**Two-part ratchet strap for 50 mm webbing**

**Who needs it and why**
- Hauliers, builders and farmers who tie loads to trucks and trailers.
- They tighten, lock and release it by hand, often in gloves. It is not for lifting.

**Load and use**
- Lashing capacity is 20 kN in a straight pull, with two turns and a little more wound up. Nothing may break below 40 kN.
- EN 12195-2 applies. A hand force of 500 N must put at least 3 kN into the strap.
- There must be room to wind up three turns.
- Road vibration must neither open the shut handle nor let the ratchet slip.
- For release, the handle stays open by itself and the webbing pulls out freely. One person must manage this by hand.
- Unlatching takes at most 30 N, with at least 22 mm of room for gloved fingers.

**Fit and size**
- Standard polyester webbing, 50 mm wide, at least 7 m in all as cut.
- Fastens to lashing rings and rails up to 16 mm thick.
- Shut ratchet: at most 270 mm long and 120 mm wide.
- Whole set: at most 2.5 kg.

**Environment**
- Outdoors, in rain, mud and winter road spray.

**Volume and cost**
- 200,000 sets a year.
- Works cost aim: 8 euros a set.

**Who makes it**
- We are a mid-sized maker of lashing gear and metal hardware. We have machining, moulding, welding, press work, wire and bar forming, heat treatment, plating and sewing. Regular suppliers provide forgings, castings, turned parts, webbing and standard fasteners.

**Design reasoning**

## What the pull and the hand ask for

**1. The load case is torque as well as pull.** Two and a quarter turns bring the wound webbing to a radius of about 19.5 mm. At 20 kN the spool sees 20,000 × 0.0195 = 390 N m. The same pull runs from the spool through the frame to the fixed strap.

**2. The lever is 198 mm long.** Without friction, 500 N gives 500 × 198 / 19.5 = 5.1 kN, so 3 kN remains even if 40% is lost. A 150 mm lever gives 3.8 kN and allows only 22% of loss, too little for a muddy ratchet. The shut length comes to 241 mm.

## Getting 390 N m into the frame

**3. A wheel stands outside each wall.** One wheel would put all 390 N m through one end of the spool and one pawl slot. Two take 195 N m each, or about 195 / 0.0226 = 8.6 kN at the teeth. From the middle outward, each side stacks as wall, wheel, handle arm and retaining pin. The wheels are 4.76 mm 42CrMo4 at 48 HRC.

**4. The spool is two half-round bars, 25 mm across, with a 4 mm slot between them.** A single bar would need a long slot milled through it, which the cost aim rules out at 200,000 a year. Two equal halves can be cold extruded, and D-shaped holes in the wheels key them. The slot passes 1.6 mm webbing easily. The pawls' throats lie 30 mm from the axis; four turns, at 2 mm a layer, reach 12.5 + 8 × 2 = 28.5 mm.

**5. Twelve teeth give 30 degrees a click.** The handle works from about 23 to 125 degrees, which yields three clicks a stroke. An even count keeps the wheels in step if one goes on half a turn round.

**6. The frame is one folded channel.** A welded frame would need its two walls lined up in a jig; a folded one brings them to place in the die. It is 3.04 mm C45 at 38 HRC, with 52 mm between the walls. Each wall takes 10 kN at the anchor bolt. The section beside the hole is 2 × 8.75 × 3.04 = 53 mm², so the mean stress is 188 MPa. Hardening keeps the walls thin, for the 2.5 kg limit.

**7. The anchor bolt needs a sleeve.** The webbing bends it with about 10,000 × 0.015 = 150 N m. An M12 shank alone would see 884 MPa, over the 640 MPa yield of class 8.8. An M16 would bear it, but its 24 mm head would foul the shut arm, whose edge passes 11.5 mm from the bolt's axis. So the M12 carries a 16 mm S355 sleeve with a 1.7 mm wall. The two share the bending, and the nut clamps the walls on the sleeve.

## One handle that pumps, locks and releases

**8. Both pawls are sliding plates.** The holding pawl, 3.42 mm 42CrMo4, slides in the frame's walls. The drive pawl, 2.66 mm C45, slides in the arms. Both are at 44 HRC, and each spans both wheels, so one spring serves each. The holding spring is squeezed 3.3 mm at about 2.5 N/mm, which gives 8 N. A torsion spring presses the drive pawl in with about 7 N, rising to 13 N at full pull.

**9. The frame's rim programs the handle.** The drive pawl drops behind a nose when the handle is shut. On the stroke it rides a low rim, and a step stops it at 125 degrees. Pulled back 10 mm, it passes the step and can drop into a notch at 180 degrees. There its tip is 26.3 mm from the axis, clear of the teeth at 25.2 mm, and it keeps the handle open.

**10. The arms work the holding pawl.** When shut, a shoulder on each arm stands 1 mm behind the pawl's ear, so vibration can't shake it out. Past 125 degrees a lobe pushes the ear back 6 mm. Its tip moves from 21 to 27 mm, outside the teeth. This needs no second release lever.

**11. The fingers get a 54 mm wide opening.** The drive pawl's bent-up bar stands 25 mm from the cross rod. The arms flare 14 mm a side toward a 96 mm grip that turns on its rod.

## Reaching the anchor

**12. Each end has a double J hook of 12 mm wire.** The J is 18 mm clear, and its sloping floor guides the anchor to the shank. The eye is 38 mm clear, so the webbing's edges are folded in to 34 mm.

**13. The webbing is 7.6 m long and 0.55 m short.** The short piece keeps the ratchet near its anchor. The webbing is bought at 60 kN, three times the lashing capacity.

## Making 200,000 sets

- **Frame, arms, wheels and pawls:** progressive dies, for the cost aim. This asks for one thickness per piece, rounded corners and reliefs at bends. The wheels' D holes are pierced with a wider web, then shaved to size.
- **Spool halves:** 23MnB4 wire, cold extruded to one section, cross-drilled and hardened.
- **Rods:** C10C, cold-headed with shoulders that set the handle's width; soft enough to rivet.
- **Pins:** S235 wire, soft enough to bend after fitting.
- **Hooks:** 23MnB4 wire, bent and welded along the shanks, then hardened.
- **Springs:** coiled from spring wire.
- **Grip:** moulded PP, with draft both ways from the middle.
- **Sleeve:** sawn from drawn tube.
- **Long strap:** cut from the roll, with a sewn loop.
- **Finish:** zinc on the steel; the hardest pieces are baked afterward against hydrogen embrittlement.
- **Bought:** M12 × 75 bolt of class 8.8, nylon-insert nut, webbing cut for the short strap, rating labels, weld wire.

## Putting it together

1. Join the arms with the drive pawl, its spring, both rods and the grip between them; rivet the rods.
2. Slide the holding pawl sideways into the frame. Put its spring on the tongue before that enters the frame's tab.
3. Pull the drive pawl back and set the frame between the arms. Slip in the wheels.
4. Push both spool halves through; fit the pins and bend their tails.
5. Sew the straps to the welded hooks.
6. Put the sleeve in the short strap's loop, then fit the bolt and nut at 20 N m.
7. Try the clicks, lock and release; coil the long strap.

## Verdicts and weak spots

- **20 kN capacity, 40 kN without breaking, EN 12195-2:** to be tested. Local yielding is expected at 20 kN at the tooth roots, the ends of the wheels' webs and the front of the holding pawl's slots. The pawl's ears are estimated to fail at 44 to 47 kN. The bolt and sleeve reach only about 40 kN, and the sleeve's skin already yields at 20 kN. More turns raise the torque and cut these margins. Before release to production the sleeve needs a stronger steel, and the lasting set at the other yielding spots must be worked out.
- **3 kN from 500 N:** to be tested; 5.1 kN before friction.
- **Three turns:** met, room for four.
- **Vibration:** to be tested; handle and holding pawl are both blocked when shut.
- **Release:** the open handle is held. The webbing pulls out freely: the pawls stand at 26.3 and 27 mm, outside the teeth at 25.2 mm. Hand effort is to be tested: from 3 kN, an estimated 45 N when oiled but 200 to 250 N when dry, which is heavy for one arm. The ratchet needs oil, which rain and mud wash off, so this stays open: the holding pawl and wheels need a lasting low-friction coat.
- **Unlatching:** finger room met, 25 mm against 22. The force is to be tested: 13 N from the spring, before friction.
- **Webbing:** met, 50 mm wide and 8.15 m as cut, where 7 m is asked.
- **Anchors to 16 mm:** met, 18 mm clear.
- **Shut size:** met, 241 × 107 mm over the rivet heads, within 270 × 120 mm.
- **Mass:** met by calculation, 2.26 kg of the 2.5 allowed; heavier webbing would cut the margin.
- **Weather:** to be tested; the steel is zinc plated.
- **Cost:** not costed; the sum against 8 euros a set is due before tools are ordered. The die-made plates, extruded spool halves, bent-wire pins and standard bolt serve it.

design.py (build123d, millimetres) builds the pieces and their assembly, and ends with product, the parts list, where each made piece names the folder of its shop programs. Its other words: bodies: what moves as one, the first standing still; joins: how the copies of a body hold; joints: a tree, each at 0 in the pose drawn; after: joints that move first; holds_by: the pair that keeps a setting, or hand, or load; loose: taken away before the rest moves; flexible: thin and springy; stops: copies that meet at the end of a range; followers: pushed along until they touch; springs: their two ends; order: each copy with the way it comes from, and how far; show: about six seconds of the product at work; set: formed after fitting; slack: loose by nature, but captive; along: threaded on before the wire is fixed; in_place: wound, tied or threaded where it sits; yearly: how many are made in a year; spec: the ratings, loads, sizes and flows of such a product; aside: pushed off its place meanwhile.

FILE: design.py
"""Two-part ratchet strap, 8 m x 50 mm, lashing capacity 2,000 daN; shut, and lying base up on its coiled long strap."""
from math import asin, atan2, ceil, cos, degrees, hypot, radians, sin, sqrt, tan

from build123d import *


# The ratchet's axes: x along the spool, y away from the grip, z toward the frame's base.
TILT, SPOOL_HEIGHT = 9.5, 92

# Strip gauges, and the stack on each side: wall, wheel, arm, pin
FRAME_T, WHEEL_T, ARM_T, HOLD_T, DRIVE_T = 3.04, 4.76, 2.28, 3.42, 2.66
SIDE_PLAY, SLOT_PLAY = 0.3, 0.25
WALL_X = 26
WHEEL_X = WALL_X + FRAME_T + SIDE_PLAY
ARM_X = WHEEL_X + WHEEL_T + SIDE_PLAY

# Spool
SPOOL_D, SPOOL_L, SPOOL_SLOT, SPOOL_EDGE_R = 25, 88, 4, 1.5
SPOOL_HOLE, KEY_PLAY, SPOOL_ANGLE = 25.4, 0.15, 45
PIN_X, PIN_HOLE, PIN_D, PIN_R, PIN_L = 38.8, 5, 3.5, 4, 21.4
PIN_HEAD, PIN_HEAD_ANGLE, PIN_TAIL, PIN_TAIL_ANGLE = 5, 65, 6, 45  # both ends pass inside the pawls' ears

# Wheel: an even number of teeth keeps the pair in step whichever way round each goes on
TEETH, ROOT_R, TIP_R, FLANK_R = 12, 19.6, 25.6, 24.3
TOOTH = [(ROOT_R, 0, 1.6), (TIP_R, 0, 1), (24.5, 10.5, 8), (20.8, 21, 1.5)]  # corners from the steep face on: radius, angle, rounding
CLICK = 360 / TEETH

# Pawls: both slide at SLANT to the base, one to each side; lengths are measured from the spool's axis
SLANT, PULL, HOLD_PULL = 12.5, 10, 12
HOLD_OFFSET, HOLD_W, HOLD_TIP, HOLD_BACK = 1.2, 88, 21, 47.5
HELD_FLANK = 180 - SLANT - degrees(asin(HOLD_OFFSET / FLANK_R))  # the tooth that bears on the holding pawl
TONGUE_W, TONGUE_END = 6.5, 72
TIP_X, THROAT, THROAT_R = WALL_X + 1, 30, 3  # both pawls pass round four wraps of the strap, and clear its edges
STUD_AT, STUD_D, STUD_H, ENTRY, ENTRY_PLAY = (23.5, 39), 4.2, 1.8, 4, 0.4  # the pawl goes in ENTRY ahead of its working place
DRIVE_W, DRIVE_TIP, DRIVE_EAR, DRIVE_END, DRIVE_BEND_R = 80, 21.6, 58, 100, 4
GUIDE_D, GUIDE_H = 3.6, 1.5  # the drive pawl's studs
DRIVE_BODY = ARM_X - SIDE_PLAY
GUIDE_AT = (DRIVE_BODY - GUIDE_D / 2, 29.5)
FINGER_W, FINGER_FROM, FINGER_R, BAR_FROM, BAR_TO = 54, 54, 10, 9, 18  # finger pull, 25 clear of the cross rod
LEG_SLOT, LEG_SLOT_X = (10, 3.4), 1
STROKE, OPEN = 125, 180  # the handle's angles at the end of its stroke and at release

# Frame
BASE_Z, BASE_FRONT, BASE_BACK, FRAME_BEND_R = 33, 22, 76, 4.6
BASE_HOLE_D, BASE_HOLE_Y = 10, 35.5
EAR_SHIFT, RELEASE_R, NOTCH_R, NOTCH_W = 1.5, 30, 26.3, 3.6
LOW_R = DRIVE_TIP - 0.05  # the rim that the drive pawl rides on its stroke
NOSE_R, NOSE_RAMP, NOSE_PLAY = 27.5, 23, 0.2  # the drive pawl drops behind this nose and latches the shut handle
BOLT_AT, LUG_R, BOLT_HOLE = (-95.5, 18), 15, 12.5
NECK_Z, CORNER_R, EAR_RELIEF_R, EAR_RELIEF_ANGLE, EAR_BLEND_R = 22.5, 1.3, 4.5, 55, 10  # the wall's reliefs reach past the bend
TAB_W, TAB_ROOT, TAB_R, TAB_L, TAB_WINDOW, RELIEF = 18, 60, 4.6, 17, (8, 7), 4.5
BEND_Z = BASE_Z - FRAME_T - FRAME_BEND_R
BEND_X = WALL_X - FRAME_BEND_R
TAB_AXIS = Vector(-TAB_ROOT, BASE_Z - FRAME_T - TAB_R).rotate(Axis.Z, SLANT)  # along and above the holding pawl
SEAT = -TAB_AXIS.X + TAB_R
TONGUE_Z = HOLD_OFFSET + HOLD_T / 2

# Handle
RING_R, LOBE_AT, LOBE_R = 19.5, (3.5, -5.5), 22.5  # the lobe eases the holding pawl out, from the stroke's end to fully open; one arc
LOCK_PLAY, LOCK_H, LOCK_L, WAIST, ARM_CORNER_R = 1, 3.6, 8, (-92, 6.5), 1.2
FLARE_END, FLARE, ARM_BEND_R = -150, 14, 60
GRIP_AT, ARM_TIP_R, ROD_AT = (-198, -4.5), 9.5, (-68.5, -3.5)
COIL_Y, WINDOW, LUG = 47, (13, -3.2, 9.6), (7, 3.2)  # width and levels; below the slot the window lets the coil in
GRIP_ROD, CROSS_ROD = (9, 7, 9.5, 3), (8, 6, 8.2, 1.5)  # shank, tenon, head, head's height
RIVET_PLAY, RIVET_R = 0.2, 0.8
GRIP_D, GRIP_L, GRIP_PLAY, GRIP_DRAFT, RIBS, RIB_R, RIB_H, RIB_ANGLE = 17.5, 96, 0.5, 0.6, 6, 1.3, 0.6, 20

# Springs
HOLD_SPRING = {"wire": 1.1, "outer": 12.5, "active_coils": 4, "free_length": TONGUE_END - HOLD_BACK}  # it goes in on the tongue unsqueezed
SPRING_WIRE, SPRING_R, SPRING_PITCH, SPRING_TURNS, SPRING_BEND_R = 1.6, 4.8, 1.7, 2.5, 3
SPRING_DROP, SPRING_NECK, SPRING_HEEL_ANGLE, SPRING_PRELOAD = 3, 1.5, 118, 18  # legs
SPRING_X = ARM_X + ARM_T - sqrt((SPRING_R - SPRING_WIRE / 2) ** 2 - (LUG[0] / 2) ** 2)  # the coil bears on the lug's outer corners
SPRING_LEVEL = DRIVE_T + SPRING_WIRE / 2 + 0.1
HEEL_ROOT = Vector(SPRING_X - SPRING_NECK, -COIL_Y - SPRING_R - SPRING_BEND_R) + Vector(0, SPRING_BEND_R).rotate(Axis.Z, SPRING_HEEL_ANGLE)
SPRING_HEEL = round((HEEL_ROOT.X - ARM_X + SPRING_WIRE / 2) / cos(radians(SPRING_HEEL_ANGLE)), 1)  # it ends on the arm's inner face

# Anchor bolt DIN 931 M12 x 75 and lock nut DIN 985 M12, tightened to 20 N m
BOLT_D, BOLT_L, BOLT_PITCH, BOLT_THREAD, HEX_AF, HEAD_H, NUT_H, NUT_HEX_H, HEX_ANGLE = 12, 75, 1.75, 30, 19, 7.5, 12, 8, 40
SLEEVE_D, SLEEVE_WALL, SLEEVE_L = 16, 1.7, 2 * WALL_X - 0.4  # it takes the strap's pull to the bolt's ends, and the nut clamps the walls on it

HOOK_D, HOOK_BAR, HOOK_R, HOOK_ANGLE, HOOK_SHANK, HOOK_TIP, HOOK_GAP = 12, 28, 11, 45, 18, 8, 0.2
HOOK_SEAT, HOOK_SEAT_ANGLE = 9, 65  # the J's floor slopes, so that the anchor slides up to the shank
BEAD_D, BEAD_L = 6, 17  # a weld in each groove between the shanks closes the eye
HOOK_W, SHANK_X = HOOK_BAR + 2 * HOOK_R + HOOK_D, (HOOK_D + HOOK_GAP) / 2
HOOK_LEG = (HOOK_BAR / 2 + HOOK_R * (2 * cos(radians(HOOK_ANGLE)) - 1) - SHANK_X) / sin(radians(HOOK_ANGLE))
HOOK_NECK = HOOK_R * (1 + 2 * sin(radians(HOOK_ANGLE))) + HOOK_LEG * cos(radians(HOOK_ANGLE))

# Straps, in the floor's axes; each loop's seam is 100 long
WEB_W, WEB_T, LAYER, SEAM, LABEL_T = 50, 1.6, 2, 100, 0.4
GATHER_W, GATHER_L = 34, 45  # the webbing's edges are folded in at each hook; drawn one ply thick
LOOP_PLAY, LOOP_SHIFT, LOOP_BEND_R, STITCH_SQUEEZE = 0.7, 0.5, 4, 0.1
LOOP_R = (HOOK_D + WEB_T) / 2 + LOOP_PLAY

# The coil: centre and radius of the first turn's back, front and waist, and what each gains in a turn; it is slack at the ends
COIL = [(6, -24, 27.5), (8.5, -86, 27.5), (113.5, -54, -80)]
COIL_GAIN = [(0, 0.3, LAYER), (-0.1, -0.9, 2.2), (0, 0, LAYER)]
TURNS, END_AT = 17, 50
LOOP_JOIN = 40  # the angle of the first turn at which the hook's loop closes
LONG_HOOK_AT, LONG_HOOK_YAW = (25.7, -36, HOOK_W / 2), 2
SHORT_HOOK_AT = (0, 19, 58)
CURL, CURL_INSIDE = [(-91, 76, 28.5), (-107, 63, 12), (-100, 71, 20)], (-102.3, 69, 16.9)  # the short strap's bends: centre and radius
CREST = (SHORT_HOOK_AT[1] - HOOK_NECK - HOOK_SHANK, SHORT_HOOK_AT[2] - HOOK_R, -HOOK_R - (HOOK_D + WEB_T) / 2)

POSE = Pos(0, 0, SPOOL_HEIGHT) * Rot(TILT, 0, 0)
HOLD, DRIVE, SPOOL = (POSE * Rot(angle, 0, 0) for angle in (-SLANT, SLANT, SPOOL_ANGLE))
BOLT = POSE * Pos(0, *BOLT_AT)
HOOKS = (Pos(SHORT_HOOK_AT), Pos(LONG_HOOK_AT) * Rot(0, 0, -LONG_HOOK_YAW) * Rot(0, 90, 0))


def polar(radius, angle):
    return Vector(radius, 0).rotate(Axis.Z, angle)


def rounded(corners):
    """A face through corners (x, y, radius)."""
    with BuildSketch() as face:
        with BuildLine():
            FilletPolyline([c[:2] for c in corners], radius=[c[2] for c in corners], close=True)
        make_face()
    return face.sketch


def symmetric(corners):
    return rounded(corners + [(-x, y, r) for x, y, r in reversed(corners)])


def belt(bends, side=0):
    """Lines and arcs round circles (x, y, radius; + turns left), from the first point to the last, moved to the right by side."""
    circles = [(Vector(x, y), r + side) for x, y, r in bends]
    runs = []
    for (a, ra), (b, rb) in zip(circles, circles[1:]):
        way = degrees(atan2((b - a).Y, (b - a).X) - asin((rb - ra) / (b - a).length))
        runs.append(Edge.make_line(a + polar(ra, way - 90), b + polar(rb, way - 90)))
    return Wire(runs + [Edge.make_tangent_arc(a @ 1, a % 1, b @ 0) for a, b in zip(runs, runs[1:])])


def band(bends, thickness=WEB_T):
    """Webbing seen on its edge."""
    left, right = (belt(bends, side * thickness / 2) for side in (-1, 1))
    ends = [Edge.make_line(p, min(right @ 0, right @ 1, key=lambda q: (q - p).length)) for p in (left @ 0, left @ 1)]
    return Face(Wire(left.edges() + right.edges() + ends))


def bent_wire(diameter, start, heading, toward, moves):
    """Wire swept along moves: ("FEED", length), ("TURN", angle), ("BEND", angle, radius) or, for coils, with a pitch."""
    at, path = Plane(start, x_dir=heading, z_dir=Vector(heading).cross(Vector(toward))).location, []
    for word, size, *bend in moves:
        if word == "FEED":
            path.append(at * Edge.make_line((0, 0), (size, 0)))
            at *= Pos(size, 0, 0)
        elif word == "TURN":
            at *= Rot(size, 0, 0)
        else:
            radius, rise = bend[0], sum(bend[1:]) * size / 360
            at *= Pos(0, radius, 0)
            arc = Edge.make_helix(bend[1], rise, radius) if rise else Edge.make_circle(radius, start_angle=0, end_angle=size)
            parts = ceil(size / 180)
            path += [at * Rot(0, 0, -90) * arc.trim(n / parts, (n + 1) / parts) for n in range(parts)]
            at *= Rot(0, 0, size) * Pos(0, -radius, rise)
    with BuildPart() as wire:
        with BuildSketch(Plane(start, z_dir=heading)):
            Circle(diameter / 2)
        sweep(path=Wire(path), transition=Transition.TRANSFORMED)
    return wire.part


def round_corners(sketch, points, radius):
    fillet([sketch.vertices().sort_by_distance(p)[0] for p in points], radius)


def pawl_slot(front, back, thickness, lift):
    """A slot whose round corners stop the pawl's ear at front and at back."""
    ends = 2 * (CORNER_R - sqrt(CORNER_R**2 - (CORNER_R - SLOT_PLAY) ** 2))
    with BuildSketch() as slot:
        with Locations((-(front + back) / 2, lift + thickness / 2)):
            RectangleRounded(back - front + ends, thickness + 2 * SLOT_PLAY, CORNER_R)
    return slot.sketch


def wall_face():
    shut, step, horn = (180 + SLANT + angle for angle in (0, STROKE, OPEN))
    catch = [polar(r, shut) + polar(NOSE_PLAY, shut + 90) for r in (DRIVE_TIP - CORNER_R, NOSE_R)]
    ramp = polar(LOW_R, shut + NOSE_RAMP)
    half_plane = dict(width=4 * BASE_Z, height=2 * BASE_Z, align=(Align.CENTER, Align.MIN), mode=Mode.INTERSECT)
    with BuildSketch() as ear:  # its horn stops the opened handle
        with Locations((EAR_SHIFT, 0)):
            Circle(BASE_Z)
        for angle in (horn, -SLANT):
            Rectangle(rotation=angle, **half_plane)
    with BuildSketch() as wall:
        Circle(RELEASE_R)  # its step ends the working stroke
        Rectangle(rotation=step, **half_plane)
        Circle(LOW_R)
        add(ear.sketch)
        with Locations(Rot(0, 0, horn) * Pos(NOTCH_R, 0)):  # release notch
            Rectangle(PULL, NOTCH_W, align=(Align.MIN, Align.MAX), mode=Mode.SUBTRACT)
        with BuildLine():
            foot = ROD_AT[1] + CROSS_ROD[0] / 2  # the shut handle's cross rod rests on this edge
            add(belt([(-BASE_BACK, NECK_Z, 0), (*BOLT_AT, LUG_R), (ROD_AT[0], foot + LUG_R, LUG_R), (0, foot, 0)]))
            Polyline((0, foot), (0, BEND_Z), (-BASE_BACK, BEND_Z), (-BASE_BACK, NECK_Z))
        make_face()
        Polygon(*catch, ramp, align=None)  # the nose, and the notch behind it
        Polygon((-NOSE_R, foot), *catch[::-1], (CORNER_R - DRIVE_TIP, foot), align=None, mode=Mode.SUBTRACT)
        notch = [polar(r, horn) + polar(NOTCH_W, horn - 90) for r in (NOTCH_R, RELEASE_R)]
        round_corners(wall, [(-BASE_BACK, NECK_Z), (-LOW_R, foot), *catch, ramp, polar(LOW_R, step), polar(RELEASE_R, step),
                             polar(NOTCH_R, horn), polar(BASE_Z, horn), *notch], CORNER_R)
        with Locations(Vector(-BASE_FRONT, BEND_Z) + polar(EAR_RELIEF_R, EAR_RELIEF_ANGLE)):  # wide and shallow, as it lies in the line of pull
            Circle(EAR_RELIEF_R, mode=Mode.SUBTRACT)
        round_corners(wall, [(EAR_RELIEF_R - BASE_FRONT, BASE_Z)], EAR_BLEND_R)
        Circle(SPOOL_HOLE / 2, mode=Mode.SUBTRACT)
        with Locations(BOLT_AT):
            Circle(BOLT_HOLE / 2, mode=Mode.SUBTRACT)
        with Locations(Rot(0, 0, -SLANT)):
            add(pawl_slot(HOLD_TIP - ENTRY - 0.1, HOLD_BACK + HOLD_PULL, HOLD_T, HOLD_OFFSET), mode=Mode.SUBTRACT)
    return wall.sketch


def stud_entry():
    """The notch in the left wall that lets the holding pawl's studs in"""
    with BuildSketch() as notch:
        with Locations(Rot(0, 0, -SLANT) * Pos(ENTRY - STUD_AT[1], HOLD_OFFSET + HOLD_T)):
            RectangleRounded(STUD_D + 2 * ENTRY_PLAY, 2 * (STUD_H + ENTRY_PLAY), 1)
    return notch.sketch


def base_face():
    side, relief_end = TAB_W / 2 + RELIEF, RELIEF / 2 + CORNER_R - TAB_ROOT
    with BuildSketch() as base:
        add(symmetric([(TAB_W / 2, -TAB_ROOT, 0), (TAB_W / 2, relief_end, 2.2), (side, relief_end, 2.2), (side, 6 - BASE_BACK, 6),
                       (BEND_X - 1.5, -BASE_BACK, 3), (BEND_X, -BASE_BACK, 0), (BEND_X, -BASE_FRONT, 0)]))
        with Locations((0, -BASE_HOLE_Y)):
            Circle(BASE_HOLE_D / 2, mode=Mode.SUBTRACT)
    return base.sketch


def tab_face():
    with BuildSketch() as tab:
        add(symmetric([(TAB_W / 2, -TAB_L, 4), (TAB_W / 2, 0, 0)]))
        with Locations((0, TONGUE_Z - TAB_AXIS.Y)):
            RectangleRounded(*TAB_WINDOW, CORNER_R, mode=Mode.SUBTRACT)
    return tab.sketch


def make_frame():
    with BuildPart() as frame:
        with BuildSketch(Plane.YZ.offset(WALL_X)):
            add(wall_face())
        extrude(amount=FRAME_T)
        with BuildSketch(Plane.XY.offset(BEND_Z)):
            with Locations((WALL_X, -BASE_BACK)):
                Rectangle(FRAME_T, BASE_BACK - BASE_FRONT, align=Align.MIN)
        revolve(axis=Axis((BEND_X, 0, BEND_Z), (0, -1, 0)), revolution_arc=90)
        mirror(about=Plane.YZ)
        with BuildSketch(Plane.YZ):
            add(stud_entry())
        extrude(amount=-ARM_X, mode=Mode.SUBTRACT)
        with BuildSketch(Plane.XY.offset(BASE_Z)):
            add(base_face())
        extrude(amount=-FRAME_T)
        with BuildSketch(Plane.XZ.offset(TAB_ROOT)):  # spring tab, bent square to the holding pawl
            with Locations((0, BASE_Z - FRAME_T / 2)):
                Rectangle(TAB_W, FRAME_T)
        revolve(axis=Axis((0, -TAB_ROOT, BASE_Z - FRAME_T - TAB_R), (1, 0, 0)), revolution_arc=90 - SLANT)
        with BuildSketch(Rot(-SLANT, 0, 0) * Pos(0, -SEAT, TAB_AXIS.Y) * Rot(90, 0, 0)):
            add(tab_face())
        extrude(amount=FRAME_T)
    return frame.part


def arm_face(stretch=0):
    """The arm from the side; its blank is longer by stretch."""
    grip = (GRIP_AT[0] - stretch, GRIP_AT[1])
    on_pawl = lambda back, up: tuple(Vector(-back, HOLD_OFFSET - SLOT_PLAY + up).rotate(Axis.Z, -SLANT))[:2]
    lock, lobe_top = HOLD_BACK + LOCK_PLAY, (LOBE_AT[0], LOBE_AT[1] + LOBE_R + 1)
    with BuildSketch() as arm:
        with BuildLine():
            add(belt([(*WAIST, 0), (*grip, ARM_TIP_R), (*LOBE_AT, LOBE_R), (*lobe_top, 0)]))
            # the edge that rests on the holding pawl's ear, and the shoulder that locks it
            FilletPolyline(lobe_top, on_pawl(0, 0), on_pawl(lock, 0), on_pawl(lock + 0.4, LOCK_H), on_pawl(lock + LOCK_L, LOCK_H + 0.5), WAIST,
                           radius=[0, ARM_CORNER_R, ARM_CORNER_R, 4])
        make_face()
        Circle(RING_R)
        round_corners(arm, [on_pawl(RING_R, 0), polar(RING_R, 45)], ARM_CORNER_R)
        Circle(SPOOL_HOLE / 2, mode=Mode.SUBTRACT)
        for at, (_, tenon, *_) in ((grip, GRIP_ROD), (ROD_AT, CROSS_ROD)):
            with Locations(at):
                Circle((tenon + RIVET_PLAY) / 2, mode=Mode.SUBTRACT)
        (wide, low, high), (lug, tip) = WINDOW, LUG
        window = symmetric([(wide / 2, low, 1.2), (wide / 2, high, 1.4), (lug / 2, high, 1.4), (lug / 2, tip, 1.1)])
        with Locations(Rot(0, 0, SLANT)):
            add(pawl_slot(DRIVE_TIP - 1, DRIVE_EAR + PULL, DRIVE_T, 0), mode=Mode.SUBTRACT)
            add(Pos(-COIL_Y, 0) * window, mode=Mode.SUBTRACT)  # its lug reaches right through the spring's coil
    return arm.sketch


def make_right_arm():
    with BuildPart() as arm:
        with BuildSketch(Plane.YZ):
            add(arm_face())
        extrude(amount=2 * ARM_X)
        x = ARM_X + ARM_T / 2
        with BuildSketch():
            with BuildLine():
                FilletPolyline((x, 2 * LOBE_R), (x, WAIST[0]), (x + FLARE, FLARE_END), (x + FLARE, GRIP_AT[0] - 2 * ARM_TIP_R), radius=ARM_BEND_R + ARM_T / 2)
            trace(line_width=ARM_T)
        extrude(amount=2 * LOBE_R, both=True, mode=Mode.INTERSECT)
    return arm.part


def make_left_arm():
    return mirror(make_right_arm(), Plane.YZ)


def spool_section(grow=0, slot=SPOOL_SLOT):
    with BuildSketch() as section:
        Circle(SPOOL_D / 2 + grow)
        split(bisect_by=Plane.XZ.offset(grow - slot / 2), keep=Keep.BOTTOM)
        fillet([v for v in section.vertices() if v.Y > 0], SPOOL_EDGE_R + grow)
    return section.sketch


def make_spool_half():
    with BuildPart() as half:
        with BuildSketch(Plane.YZ):
            add(spool_section())
        extrude(amount=SPOOL_L / 2, both=True)
        with GridLocations(2 * PIN_X, 0, 2, 1):
            Hole(PIN_HOLE / 2)
    return half.part


def wheel_face():
    with BuildSketch() as wheel:
        add(rounded([(*tuple(polar(r, HELD_FLANK - SPOOL_ANGLE + n * CLICK + a))[:2], rounding) for n in range(TEETH) for r, a, rounding in TOOTH]))
        with PolarLocations(0, 2):
            add(spool_section(KEY_PLAY), mode=Mode.SUBTRACT)
    return wheel.sketch


def make_ratchet_wheel():
    with BuildPart() as wheel:
        add(wheel_face())
        extrude(amount=WHEEL_T)
    return wheel.part


def holding_pawl_face():
    return symmetric([(TONGUE_W / 2, -TONGUE_END, 1), (TONGUE_W / 2, -HOLD_BACK, 1), (HOLD_W / 2, -HOLD_BACK, 1.5), (HOLD_W / 2, -HOLD_TIP, 1.5),
                      (TIP_X, -HOLD_TIP, 1), (TIP_X, -THROAT, THROAT_R)])


def make_holding_pawl():
    with BuildPart() as pawl:
        add(holding_pawl_face())
        extrude(amount=HOLD_T)
        with Locations(*[(side * STUD_AT[0], -STUD_AT[1]) for side in (-1, 1)]):  # half-sheared studs keep it between the walls
            Cylinder(STUD_D / 2, HOLD_T + STUD_H, align=(Align.CENTER, Align.CENTER, Align.MIN))
            Cylinder(STUD_D / 2, 2 * STUD_H, mode=Mode.SUBTRACT)
    return pawl.part


def drive_pawl_face():
    """The flat part, up to the bend."""
    bend = DRIVE_T + DRIVE_BEND_R - DRIVE_END
    with BuildSketch() as plate:
        add(symmetric([(FINGER_W / 2, -FINGER_FROM, FINGER_R), (FINGER_W / 2, bend, 0), (DRIVE_BODY, bend, 0), (DRIVE_BODY, -DRIVE_EAR, 0.4), (DRIVE_W / 2, -DRIVE_EAR, 1.5),
                       (DRIVE_W / 2, -DRIVE_TIP, 1.5), (TIP_X, -DRIVE_TIP, 1), (TIP_X, -THROAT, THROAT_R)]))
        with Locations((LEG_SLOT_X, SPRING_R - COIL_Y + (SPRING_WIRE - LEG_SLOT[1]) / 2)):  # the spring's leg bears on its front edge
            SlotOverall(*LEG_SLOT, mode=Mode.SUBTRACT)
    return plate.sketch


def finger_bar_face():
    foot = DRIVE_T + DRIVE_BEND_R
    return symmetric([(FINGER_W / 2, BAR_FROM, 2), (FINGER_W / 2, foot, 0), (DRIVE_BODY, foot, 0), (DRIVE_BODY, BAR_TO, 4)])

def make_drive_pawl():
    with BuildPart() as pawl:
        add(drive_pawl_face())
        extrude(amount=DRIVE_T)
        foot = DRIVE_T + DRIVE_BEND_R
        revolve(pawl.faces().group_by(Axis.Y)[0], Axis((0, foot - DRIVE_END, foot), (-1, 0, 0)), 90)
        with BuildSketch(Plane.XZ.offset(DRIVE_END)):
            add(finger_bar_face())
        extrude(amount=-DRIVE_T)
        with Locations(*[(side * GUIDE_AT[0], -GUIDE_AT[1], DRIVE_T) for side in (-1, 1)]):  # half-sheared studs guide its tips between the arms
            Cylinder(GUIDE_D / 2, DRIVE_T + GUIDE_H, align=(Align.CENTER, Align.CENTER, Align.MAX))
            Cylinder(GUIDE_D / 2, 2 * GUIDE_H, mode=Mode.SUBTRACT)
    return pawl.part


def riveted_rod(sizes, inside):
    shank, tenon, head, high = sizes
    with BuildPart() as rod:
        Cylinder(shank / 2, 2 * inside)
        Cylinder(tenon / 2, 2 * (inside + ARM_T))
        with BuildSketch(Plane.XY.offset(inside + ARM_T)):
            Circle(head / 2)
        extrude(amount=high)
        fillet(rod.edges().sort_by(Axis.Z)[-1], RIVET_R)
        mirror(about=Plane.XY)
    return rod.part


def make_grip_rod():
    return riveted_rod(GRIP_ROD, ARM_X + FLARE)


def make_cross_rod():
    return riveted_rod(CROSS_ROD, ARM_X)


def make_grip():
    lean, bore = tan(radians(GRIP_DRAFT)), (GRIP_ROD[0] + GRIP_PLAY) / 2
    with BuildPart() as grip:
        for z in (0, GRIP_L / 2):
            with BuildSketch(Plane.XY.offset(z)) as section:  # draft from the middle
                Circle(GRIP_D / 2 - lean * z)
                with PolarLocations(GRIP_D / 2 + RIB_H - RIB_R, RIBS, 180 / RIBS):
                    Circle(RIB_R - lean * z)
                fillet([v for v in section.vertices() if abs(hypot(v.X, v.Y) - GRIP_D / 2 + lean * z) < 0.001 and abs(v.Y) > 0.001], RIB_H)
        loft(ruled=True)
        with BuildSketch(Plane.XZ):  # the bore
            Polygon((0, 0), (bore, 0), (bore + lean * GRIP_L / 2, GRIP_L / 2), (0, GRIP_L / 2), align=None)
        revolve(axis=Axis.Z, mode=Mode.SUBTRACT)
        mirror(about=Plane.XY)
    return grip.part


def pin_wire(tail_angle=PIN_TAIL_ANGLE):
    """The pin lies along y; its tail is bent over once it is through the spool."""
    start = polar(PIN_HEAD, 90 - PIN_HEAD_ANGLE) + polar(PIN_R, 180 - PIN_HEAD_ANGLE) + Vector(PIN_R, PIN_L / 2)
    heading, toward = polar(1, 270 - PIN_HEAD_ANGLE), polar(1, -PIN_HEAD_ANGLE)
    moves = [("FEED", PIN_HEAD), ("BEND", PIN_HEAD_ANGLE, PIN_R)]
    if tail_angle:
        moves += [("FEED", PIN_L), ("TURN", 180), ("BEND", tail_angle, PIN_R), ("FEED", PIN_TAIL)]
    else:
        moves += [("FEED", PIN_L + radians(PIN_TAIL_ANGLE) * PIN_R + PIN_TAIL)]
    return PIN_D, start, heading, toward, moves


def make_retaining_pin():
    return bent_wire(*pin_wire())


def drive_spring_wire():
    """From the end that hooks into the pawl, through the coil, to the heel on the arm."""
    return SPRING_WIRE, (0, SPRING_R - COIL_Y, SPRING_LEVEL - SPRING_BEND_R - SPRING_DROP), (0, 0, 1), (1, 0, 0), [
        ("FEED", SPRING_DROP), ("BEND", 90, SPRING_BEND_R), ("FEED", SPRING_X - SPRING_BEND_R), ("TURN", -90),
        ("BEND", 360 * SPRING_TURNS, SPRING_R, -SPRING_PITCH), ("FEED", SPRING_NECK), ("TURN", 180),
        ("BEND", SPRING_HEEL_ANGLE, SPRING_BEND_R), ("FEED", SPRING_HEEL)]


def make_drive_spring():
    return bent_wire(*drive_spring_wire())


def make_holding_spring():
    with BuildPart() as spring:
        with BuildSketch():
            Circle(HOLD_SPRING["outer"] / 2)
            Circle(HOLD_SPRING["outer"] / 2 - HOLD_SPRING["wire"], mode=Mode.SUBTRACT)
        extrude(amount=SEAT - HOLD_BACK)
    return spring.part


def hook_wire():
    """From one tip to the other; the eye's bar lies on the x axis and the J turns down."""
    seat = polar(HOOK_SEAT, HOOK_SEAT_ANGLE)
    tip_y = HOOK_TIP + seat.X - HOOK_SHANK - HOOK_NECK
    jay = [("FEED", HOOK_TIP), ("BEND", HOOK_SEAT_ANGLE, HOOK_R), ("FEED", HOOK_SEAT), ("BEND", 180 - HOOK_SEAT_ANGLE, HOOK_R), ("FEED", HOOK_SHANK)]
    eye = [("BEND", HOOK_ANGLE, HOOK_R), ("FEED", HOOK_LEG), ("TURN", 180), ("BEND", 90 + HOOK_ANGLE, HOOK_R)]
    moves = [*jay, ("TURN", -90), *eye, ("FEED", HOOK_BAR), *eye[::-1], ("TURN", 90), *jay[::-1]]
    return HOOK_D, (SHANK_X, tip_y, -2 * HOOK_R - seat.Y), (0, -1, 0), (0, 0, 1), moves


def make_hook():
    return bent_wire(*hook_wire())


def make_weld_bead():
    with BuildPart() as bead:
        with BuildSketch(Plane.XZ.offset(HOOK_NECK)):
            with Locations((0, BEAD_D / 2 + HOOK_GAP)):
                Circle(BEAD_D / 2)
            with GridLocations(2 * SHANK_X, 0, 2, 1):
                Circle(HOOK_D / 2, mode=Mode.SUBTRACT)
        extrude(amount=BEAD_L)
    return bead.part


def hexagon(height):
    with BuildPart() as head:
        with BuildSketch():
            RegularPolygon(HEX_AF / 2, 6, major_radius=False)
        extrude(amount=height)
        with BuildSketch(Plane.XZ):
            Polygon((0, 0), (HEX_AF, 0), (HEX_AF, height - HEX_AF / 2 * tan(radians(30))), (HEX_AF / 2 - 0.3, height), (0, height), align=None)
        revolve(axis=Axis.Z, mode=Mode.INTERSECT)
    return head.part


def make_anchor_bolt():
    with BuildPart() as bolt:
        add(hexagon(HEAD_H))
        Cylinder(BOLT_D / 2, BOLT_L, align=(Align.CENTER, Align.CENTER, Align.MAX))
        chamfer(bolt.edges().sort_by(Axis.Z)[0], 0.6)
    return bolt.part


def make_lock_nut():
    with BuildPart() as nut:
        add(hexagon(NUT_HEX_H))
        Cylinder(HEX_AF / 2 - 0.5, NUT_H, align=(Align.CENTER, Align.CENTER, Align.MIN))
        fillet(nut.edges().sort_by(Axis.Z)[-1], 1.5)
        Hole(BOLT_D / 2)
    return nut.part


def make_bolt_sleeve():
    with BuildPart() as sleeve:
        Cylinder(SLEEVE_D / 2, SLEEVE_L)
        Hole(SLEEVE_D / 2 - SLEEVE_WALL)
    return sleeve.part


def lining(depth):
    """The way back along the inside of the short strap's curl, depth from its outer ply."""
    return [(y, z, depth - r) for y, z, r in (CURL[2], CURL[1], CURL_INSIDE)]


def seam(depth):
    """The short strap's seam, from the hook's loop to the foot of the curl, depth above its lowest ply."""
    (y, z, r), (crest_y, crest_z, crest_r) = CURL[2], CREST
    return [(y + SEAM - 3, crest_z - crest_r + depth, 0), (crest_y, crest_z, depth - crest_r), (y, z, depth - r), (y - 1, z - r + depth, 0)]


def short_strap_line():
    """One end is turned back round the bolt and the other round the hook, and one seam goes through all three plies."""
    (_, y, z), (seam_y, top, _) = SHORT_HOOK_AT, seam(2 * LAYER)[0]
    bolt_loop = (BOLT.position.Y, BOLT.position.Z, (SLEEVE_D + WEB_T) / 2 + LOOP_PLAY)
    hook_loop = [(y - 16, z + 2.4, -4.5), (y - LOOP_SHIFT, z + LOOP_SHIFT, LOOP_R), (seam_y, top - LOOP_R, LOOP_R)]
    return [*seam(LAYER)[:2], *lining(LAYER), bolt_loop, *CURL, CREST, *hook_loop, *seam(2 * LAYER)[1:]]


def make_short_strap():
    with BuildPart() as strap:
        with BuildSketch(Plane.YZ):
            add(band(short_strap_line()))
            add(band(seam(LAYER), 2 * LAYER))
        extrude(amount=WEB_W / 2, both=True)
        with BuildSketch(Pos(0, SHORT_HOOK_AT[1])):  # gathered in the hook's eye
            Polygon((GATHER_W / 2, HOOK_D), (GATHER_W / 2, -HOOK_R), (HOOK_W / 2, -GATHER_L), (HOOK_W / 2, HOOK_D), align=None)
            mirror(about=Plane.YZ)
        extrude(amount=SPOOL_HEIGHT, mode=Mode.SUBTRACT)
    return strap.part


def make_label():
    depth = LAYER + (WEB_T + LABEL_T) / 2
    _, *bends = lining(depth)
    start = Vector(bends[0][:2]) + polar(bends[0][2], 70) + polar(1, -20)
    end = Vector(bends[1][:2]) + polar(bends[1][2], -65) + polar(1, 25)
    with BuildPart() as label:
        with BuildSketch(Plane.YZ):
            add(band([(start.X, start.Y, 0), *bends, (end.X, end.Y, 0)], LABEL_T))
        extrude(amount=WEB_W / 2, both=True)
    return label.part


def coil_turn(n):
    """Back, front and waist of a turn."""
    return [[size + n * gain for size, gain in zip(*bend)] for bend in zip(COIL, COIL_GAIN)]


def on_straight(bends, along):
    """A place on the straight from one bend to the next."""
    run = belt(bends[:2])
    return (*tuple(run @ 0 + (run % 0) * along)[:2], 0)


def long_strap_lines():
    """One length of webbing: its end, sewn inside the first turn; the loop round the hook's bar; the turns."""
    seam = [(x, y, r - WEB_T + STITCH_SQUEEZE) for x, y, r in COIL[:2]]
    x, y, r = seam[0]
    fold = (*tuple(Vector(x, y) + polar(r - LOOP_BEND_R, LOOP_JOIN) + polar(1, LOOP_JOIN - 90))[:2], -LOOP_BEND_R)
    eye = (LONG_HOOK_AT[0] - LOOP_SHIFT, LONG_HOOK_AT[1] - LOOP_SHIFT, LOOP_R)
    into, out = on_straight([fold, eye], HOOK_D), on_straight([eye, COIL[0]], HOOK_D / 2)
    turns = [bend for n in range(TURNS + 1) for bend in coil_turn(n)]
    return ([on_straight(seam, SEAM - r * radians(180 - LOOP_JOIN)), (x, y, -r), fold, into], [into, eye, out],
            [out, *turns[:-2], on_straight(coil_turn(TURNS), END_AT)])


def make_long_strap():
    end, loop, turns = long_strap_lines()
    with BuildPart() as strap:
        with BuildSketch():
            add([band(end), band(turns)])
        extrude(amount=WEB_W)
        with BuildSketch(Plane.XY.offset(LONG_HOOK_AT[2])):  # the gathered loop has square shoulders
            add(band(loop))
        extrude(amount=GATHER_W / 2, both=True)
    return strap.part


if __name__ == "__main__":
    half, wheel, pin, hook, bead = make_spool_half(), make_ratchet_wheel(), make_retaining_pin(), make_hook(), make_weld_bead()
    across = Plane.YZ.location
    assembly = Compound(children=[
        POSE * make_frame(),  # Frame-1
        HOLD * Pos(0, 0, HOLD_OFFSET) * make_holding_pawl(),  # Holding pawl-1
        HOLD * Pos(0, -HOLD_BACK, TONGUE_Z) * Rot(90, 0, 0) * make_holding_spring(),  # Holding spring-1
        *[SPOOL * Rot(angle, 0, 0) * half for angle in (0, 180)],  # Spool half
        *[SPOOL * Pos(x, 0, 0) * across * wheel for x in (WHEEL_X, -WHEEL_X - WHEEL_T)],  # Ratchet wheel
        *[SPOOL * Pos(x, 0, 0) * across * pin for x in (PIN_X, -PIN_X)],  # Retaining pin
        POSE * make_right_arm(),  # Right arm-1
        POSE * make_left_arm(),  # Left arm-1
        DRIVE * make_drive_pawl(),  # Drive pawl-1
        DRIVE * make_drive_spring(),  # Drive spring-1
        POSE * Pos(0, *ROD_AT) * across * make_cross_rod(),  # Cross rod-1
        POSE * Pos(0, *GRIP_AT) * across * make_grip_rod(),  # Grip rod-1
        POSE * Pos(0, *GRIP_AT) * across * Rot(0, 0, RIB_ANGLE) * make_grip(),  # Grip-1
        BOLT * Pos(WALL_X + FRAME_T, 0, 0) * across * Rot(0, 0, HEX_ANGLE) * make_anchor_bolt(),  # Anchor bolt-1
        BOLT * Pos(-WALL_X - FRAME_T, 0, 0) * Rot(0, -90, 0) * make_lock_nut(),  # Lock nut-1
        BOLT * across * make_bolt_sleeve(),  # Bolt sleeve-1
        Location() * make_short_strap(),  # Short strap-1
        Location() * make_label(),  # Label-1
        Location() * make_long_strap(),  # Long strap-1
        *[place * hook for place in HOOKS],  # Hook
        *[place * Rot(0, angle, 0) * bead for place in HOOKS for angle in (0, 180)],  # Weld bead
    ])


def on(place, *point):
    return list((place * Pos(*point)).position)


HOLD_WAY, DRIVE_WAY = Rot(TILT - SLANT, 0, 0), Rot(TILT + SLANT, 0, 0)
PICK_UP, HANG = 200, 70
LOST = HELD_FLANK + CLICK - 180 - SLANT  # the handle's angle at which the drive pawl reaches a tooth, and again at each click
HEEL_TIP = HEEL_ROOT - polar(SPRING_HEEL, SPRING_HEEL_ANGLE) + Vector(0, 0, SPRING_LEVEL + SPRING_TURNS * SPRING_PITCH)
ZINC = "#d2bc70 zinc steel"  # yellow passivated
WEBBING = {"material": "fabric", "finish": "#ff9440 fabric", "flexible": True}  # woven polyester, 6,000 daN
AXLE = {"at": on(POSE, 0, 0, 0), "axis": [1, 0, 0]}
LASHING_N, HAND_N, WOUND_R = 20000, 500, 19.5  # EN 12195-2, with two and a quarter wraps on the spool
SQUEEZE_N = 16000  # with which those wraps press the spool's halves together, besides the pull
product = {
    "name": "Ratchet strap 8 m x 50 mm",
    "yearly": 200000,
    "pieces": {
        "Frame": {"folder": "frame", "material": "steel C45", "finish": ZINC},
        "Holding pawl": {"folder": "holding_pawl", "material": "alloy steel 42CrMo4", "finish": ZINC},
        "Holding spring": {"folder": "holding_spring", "material": "spring steel", "finish": ZINC},
        "Spool half": {"folder": "spool_half", "material": "bolt steel 23MnB4", "finish": ZINC},
        "Ratchet wheel": {"folder": "ratchet_wheel", "material": "alloy steel 42CrMo4", "finish": ZINC},
        "Retaining pin": {"folder": "retaining_pin", "material": "mild steel S235", "finish": ZINC, "set": True},
        "Right arm": {"folder": "right_arm", "material": "steel C45", "finish": ZINC},
        "Left arm": {"folder": "left_arm", "material": "steel C45", "finish": ZINC},
        "Drive pawl": {"folder": "drive_pawl", "material": "steel C45", "finish": ZINC},
        "Drive spring": {"folder": "drive_spring", "material": "spring steel", "finish": ZINC, "flexible": True},
        "Cross rod": {"folder": "cross_rod", "material": "cold-heading steel C10C", "finish": "zinc steel", "set": True},
        "Grip rod": {"folder": "grip_rod", "material": "cold-heading steel C10C", "finish": "zinc steel", "set": True},
        "Grip": {"folder": "grip", "material": "PP", "finish": "black plastic"},
        "Hook": {"folder": "hook", "material": "bolt steel 23MnB4", "finish": ZINC},
        "Weld bead": {"bought": "MAG filler wire ISO 16834 G 69, as laid", "material": "steel", "finish": ZINC},
        "Bolt sleeve": {"folder": "bolt_sleeve", "material": "structural steel S355", "finish": ZINC},
        "Anchor bolt": {"bought": "hexagon bolt DIN 931 M12 x 75, class 8.8", "material": "steel", "finish": ZINC,
                        "threads": [{"male": True, "d": BOLT_D, "pitch": BOLT_PITCH, "from": [0, 0, BOLT_THREAD - BOLT_L], "to": [0, 0, -BOLT_L]}]},
        "Lock nut": {"bought": "nylon-insert nut DIN 985 M12, class 8", "material": "steel", "finish": ZINC,
                     "threads": [{"male": False, "d": BOLT_D, "pitch": BOLT_PITCH, "from": [0, 0, 0], "to": [0, 0, NUT_H]}]},
        "Short strap": {"bought": "polyester webbing 50 mm, 6,000 daN, cut to 0.55 m and sewn", "grams": 47, **WEBBING},
        "Long strap": {"folder": "long_strap", **WEBBING},
        "Label": {"bought": "rating label EN 12195-2", "material": "fabric", "finish": "white fabric"},  # the long strap has one too
    },
    "bodies": {
        "coil": ["Long strap-1", "Hook-2", "Weld bead-3", "Weld bead-4"],
        "frame": ["Frame-1", "Anchor bolt-1", "Lock nut-1", "Bolt sleeve-1", "Holding spring-1"],
        "handle": ["Right arm-1", "Left arm-1", "Cross rod-1", "Grip rod-1", "Drive spring-1"],
        "grip": ["Grip-1"],
        "spool": ["Spool half-1", "Spool half-2", "Ratchet wheel-1", "Ratchet wheel-2", "Retaining pin-1", "Retaining pin-2"],
        "holding pawl": ["Holding pawl-1"],
        "drive pawl": ["Drive pawl-1"],
        "fixed end": ["Short strap-1", "Label-1", "Hook-1", "Weld bead-1", "Weld bead-2"],
    },
    # Each hook's shanks are MAG welded together before it is hardened and plated
    "joins": [*[[rod, arm, "stake"] for rod in ("Cross rod-1", "Grip rod-1") for arm in ("Right arm-1", "Left arm-1")],
              *[[f"Hook-{(n + 1) // 2}", f"Weld bead-{n}", "weld"] for n in (1, 2, 3, 4)],
              ["Short strap-1", "Hook-1", "tie"], ["Label-1", "Short strap-1", "sew"], ["Long strap-1", "Hook-2", "tie"]],
    "joints": [
        {"name": "pick up", "type": "slide", "on": "coil", "moves": "frame", "at": [0, COIL[2][1], WEB_W], "axis": [0, 0, 1], "range": [0, PICK_UP], "loose": True, "after": {"holding pawl": 0}},
        # The loop turns on the sleeve and the webbing bends, until the strap points straight away from the spool
        {"name": "fixed end", "type": "hinge", "on": "frame", "moves": "fixed end", "at": on(BOLT, 0, 0, 0), "axis": [-1, 0, 0], "slack": True, "holds_by": "load", "after": {"pick up": PICK_UP, "holding pawl": 0}},
        # The drive pawl latches the handle: shut, behind the frame's nose; open, in the release notch.
        # With the drive pawl let go, the frame's step stops it at STROKE.
        {"name": "handle", "type": "hinge", "on": "frame", "moves": "handle", **AXLE, "range": [0, OPEN], "after": {"pick up": PICK_UP, "fixed end": HANG, "drive pawl": PULL}, "holds_by": ["Drive pawl-1", "Frame-1"]},
        {"name": "grip", "type": "hinge", "on": "handle", "moves": "grip", "at": on(POSE, 0, *GRIP_AT), "axis": [1, 0, 0], "after": {"holding pawl": 0}},
        # The drive pawl turns the spool one way only, three clicks a stroke, and the holding pawl keeps it
        {"name": "spool", "type": "hinge", "on": "frame", "moves": "spool", **AXLE, "after": {"pick up": PICK_UP, "fixed end": HANG, "drive pawl": PULL, "handle": CLICK}},
        {"name": "holding pawl", "type": "slide", "on": "frame", "moves": "holding pawl", "at": on(HOLD, 0, -THROAT, TONGUE_Z), "axis": list(HOLD.y_axis.direction * -1), "range": [0, HOLD_PULL]},
        {"name": "drive pawl", "type": "slide", "on": "handle", "moves": "drive pawl", "at": on(DRIVE, 0, -THROAT, DRIVE_T / 2), "axis": list(DRIVE.y_axis.direction * -1), "range": [0, PULL], "after": {"pick up": PICK_UP, "holding pawl": 0}},
    ],
    "stops": [{"joint": "handle", "at": 0, "between": ["Cross rod-1", "Frame-1"]}, {"joint": "handle", "at": OPEN, "between": ["Drive pawl-1", "Frame-1"]},
              {"joint": "drive pawl", "at": PULL, "between": ["Drive pawl-1", "Right arm-1"]}],
    "followers": [{"joint": "holding pawl", "between": ["Holding pawl-1", "Ratchet wheel-1", "Ratchet wheel-2", "Right arm-1"], "toward": -1},
                  {"joint": "drive pawl", "between": ["Drive pawl-1", "Ratchet wheel-1", "Ratchet wheel-2", "Frame-1"], "toward": -1}],
    "springs": [{"copy": "Holding spring-1", "from": ["frame", on(HOLD, 0, -SEAT, TONGUE_Z)], "to": ["holding pawl", on(HOLD, 0, -HOLD_BACK, TONGUE_Z)]},
                {"copy": "Drive spring-1", "from": ["handle", on(DRIVE, *HEEL_TIP)], "to": ["drive pawl", on(DRIVE, 0, SPRING_R - COIL_Y, 0)]}],
    "order": [
        {"put": ["Hook-2"]},
        {"put": ["Weld bead-3"], "from": [1, 0, 0], "travel": 10},
        {"put": ["Weld bead-4"], "from": [-1, 0, 0], "travel": 10},
        {"put": ["Long strap-1"], "along": "Hook-2"},  # led through the eye, sewn, then coiled
        {"group": "ratchet", "steps": [
            {"put": ["Right arm-1"]},
            {"put": ["Drive spring-1"], "path": [on(DRIVE_WAY, 0, 0, -5.6), [-15, 0, 0]]},
            {"put": ["Drive pawl-1"], "from": [-1, 0, 0], "travel": 45},
            {"put": ["Cross rod-1", "Grip rod-1"], "from": [-1, 0, 0], "travel": 15},
            {"put": ["Grip-1"], "from": [-1, 0, 0], "travel": 105},
            {"put": ["Left arm-1"], "from": [-1, 0, 0], "travel": 15},
            {"group": "frame", "steps": [
                {"put": ["Frame-1"]},
                {"put": ["Holding pawl-1"], "path": [on(HOLD_WAY, *move) for move in ((0, ENTRY, 0), (-21.5, 0, 0), (0, 9, 0), (-12, 0, 0), (0, -9, 0), (-45, 0, 0))]},
                {"put": ["Holding spring-1"], "along": "Holding pawl-1"}]},  # slipped on the tongue before that enters the tab
            {"put": ["@frame"], "from": on(HOLD_WAY, 0, 0, 1), "travel": 70, "aside": {"Drive pawl-1": on(DRIVE_WAY, 0, -PULL, 0)}},
            {"put": ["Ratchet wheel-1", "Ratchet wheel-2"], "from": on(HOLD_WAY, 0, 1, -0.05), "travel": 65},
            {"put": ["Spool half-1", "Spool half-2"], "from": [1, 0, 0], "travel": 95},
            {"put": ["Retaining pin-1", "Retaining pin-2"], "from": list(SPOOL.z_axis.direction), "travel": 40},
            {"group": "fixed end", "steps": [
                {"put": ["Hook-1"]},
                {"put": ["Weld bead-1"], "from": [0, 0, 1], "travel": 10},
                {"put": ["Weld bead-2"], "from": [0, 0, -1], "travel": 10},
                {"put": ["Short strap-1"], "in_place": "threaded"},
                {"put": ["Label-1", "Bolt sleeve-1"], "from": [1, 0, 0], "travel": 55}]},
            {"put": ["@fixed end"], "path": [[0, -16, -12], [0, 0, -70]]},
            {"put": ["Anchor bolt-1"], "from": [1, 0, 0], "travel": 85},
            {"put": ["Lock nut-1"], "from": [-1, 0, 0], "travel": 25}]},
        {"put": ["@ratchet"], "from": [0, 0, 1], "travel": 60},
    ],

    "spec": {"grams": 2260,
             "work": [{"drive": "handle", "by": "arm", "out": "holding pawl", "travel": 6}],  # the release
             "loads": [{"joint": "handle", "newtons": HAND_N}, {"joint": "spool", "newton_metres": LASHING_N * WOUND_R / 1000},
                       {"on": "Spool half-1", "newtons": LASHING_N + SQUEEZE_N, "way": list(SPOOL.z_axis.direction * -1), "at": on(SPOOL, 0, 0, SPOOL_D / 2)},
                       {"on": "Spool half-2", "newtons": SQUEEZE_N, "way": list(SPOOL.z_axis.direction), "at": on(SPOOL, 0, 0, -SPOOL_D / 2)}]},
    "show": [
        {"move": {"holding pawl": 0}, "seconds": 0.02},
        {"move": {"pick up": PICK_UP, "holding pawl": 0}, "seconds": 0.6},
        {"move": {"fixed end": HANG, "drive pawl": PULL, "holding pawl": 0}, "seconds": 0.4},
        {"move": {"handle": CLICK + 1, "drive pawl": PULL}, "seconds": 0.3},
        *[step for stroke in (1, 2) for step in ({"move": {"handle": 4 * CLICK + LOST + 1, "spool": 3 * CLICK * stroke + 1}, "seconds": 0.8},
                                                 {"move": {"handle": CLICK + 1, "spool": 3 * CLICK * stroke}, "seconds": 0.6})],
        {"move": {"drive pawl": PULL}, "seconds": 0.2},
        {"move": {"handle": OPEN - 1, "drive pawl": PULL}, "seconds": 1},
        {"move": {"spool": -5 * CLICK}, "seconds": 1},
    ],
}
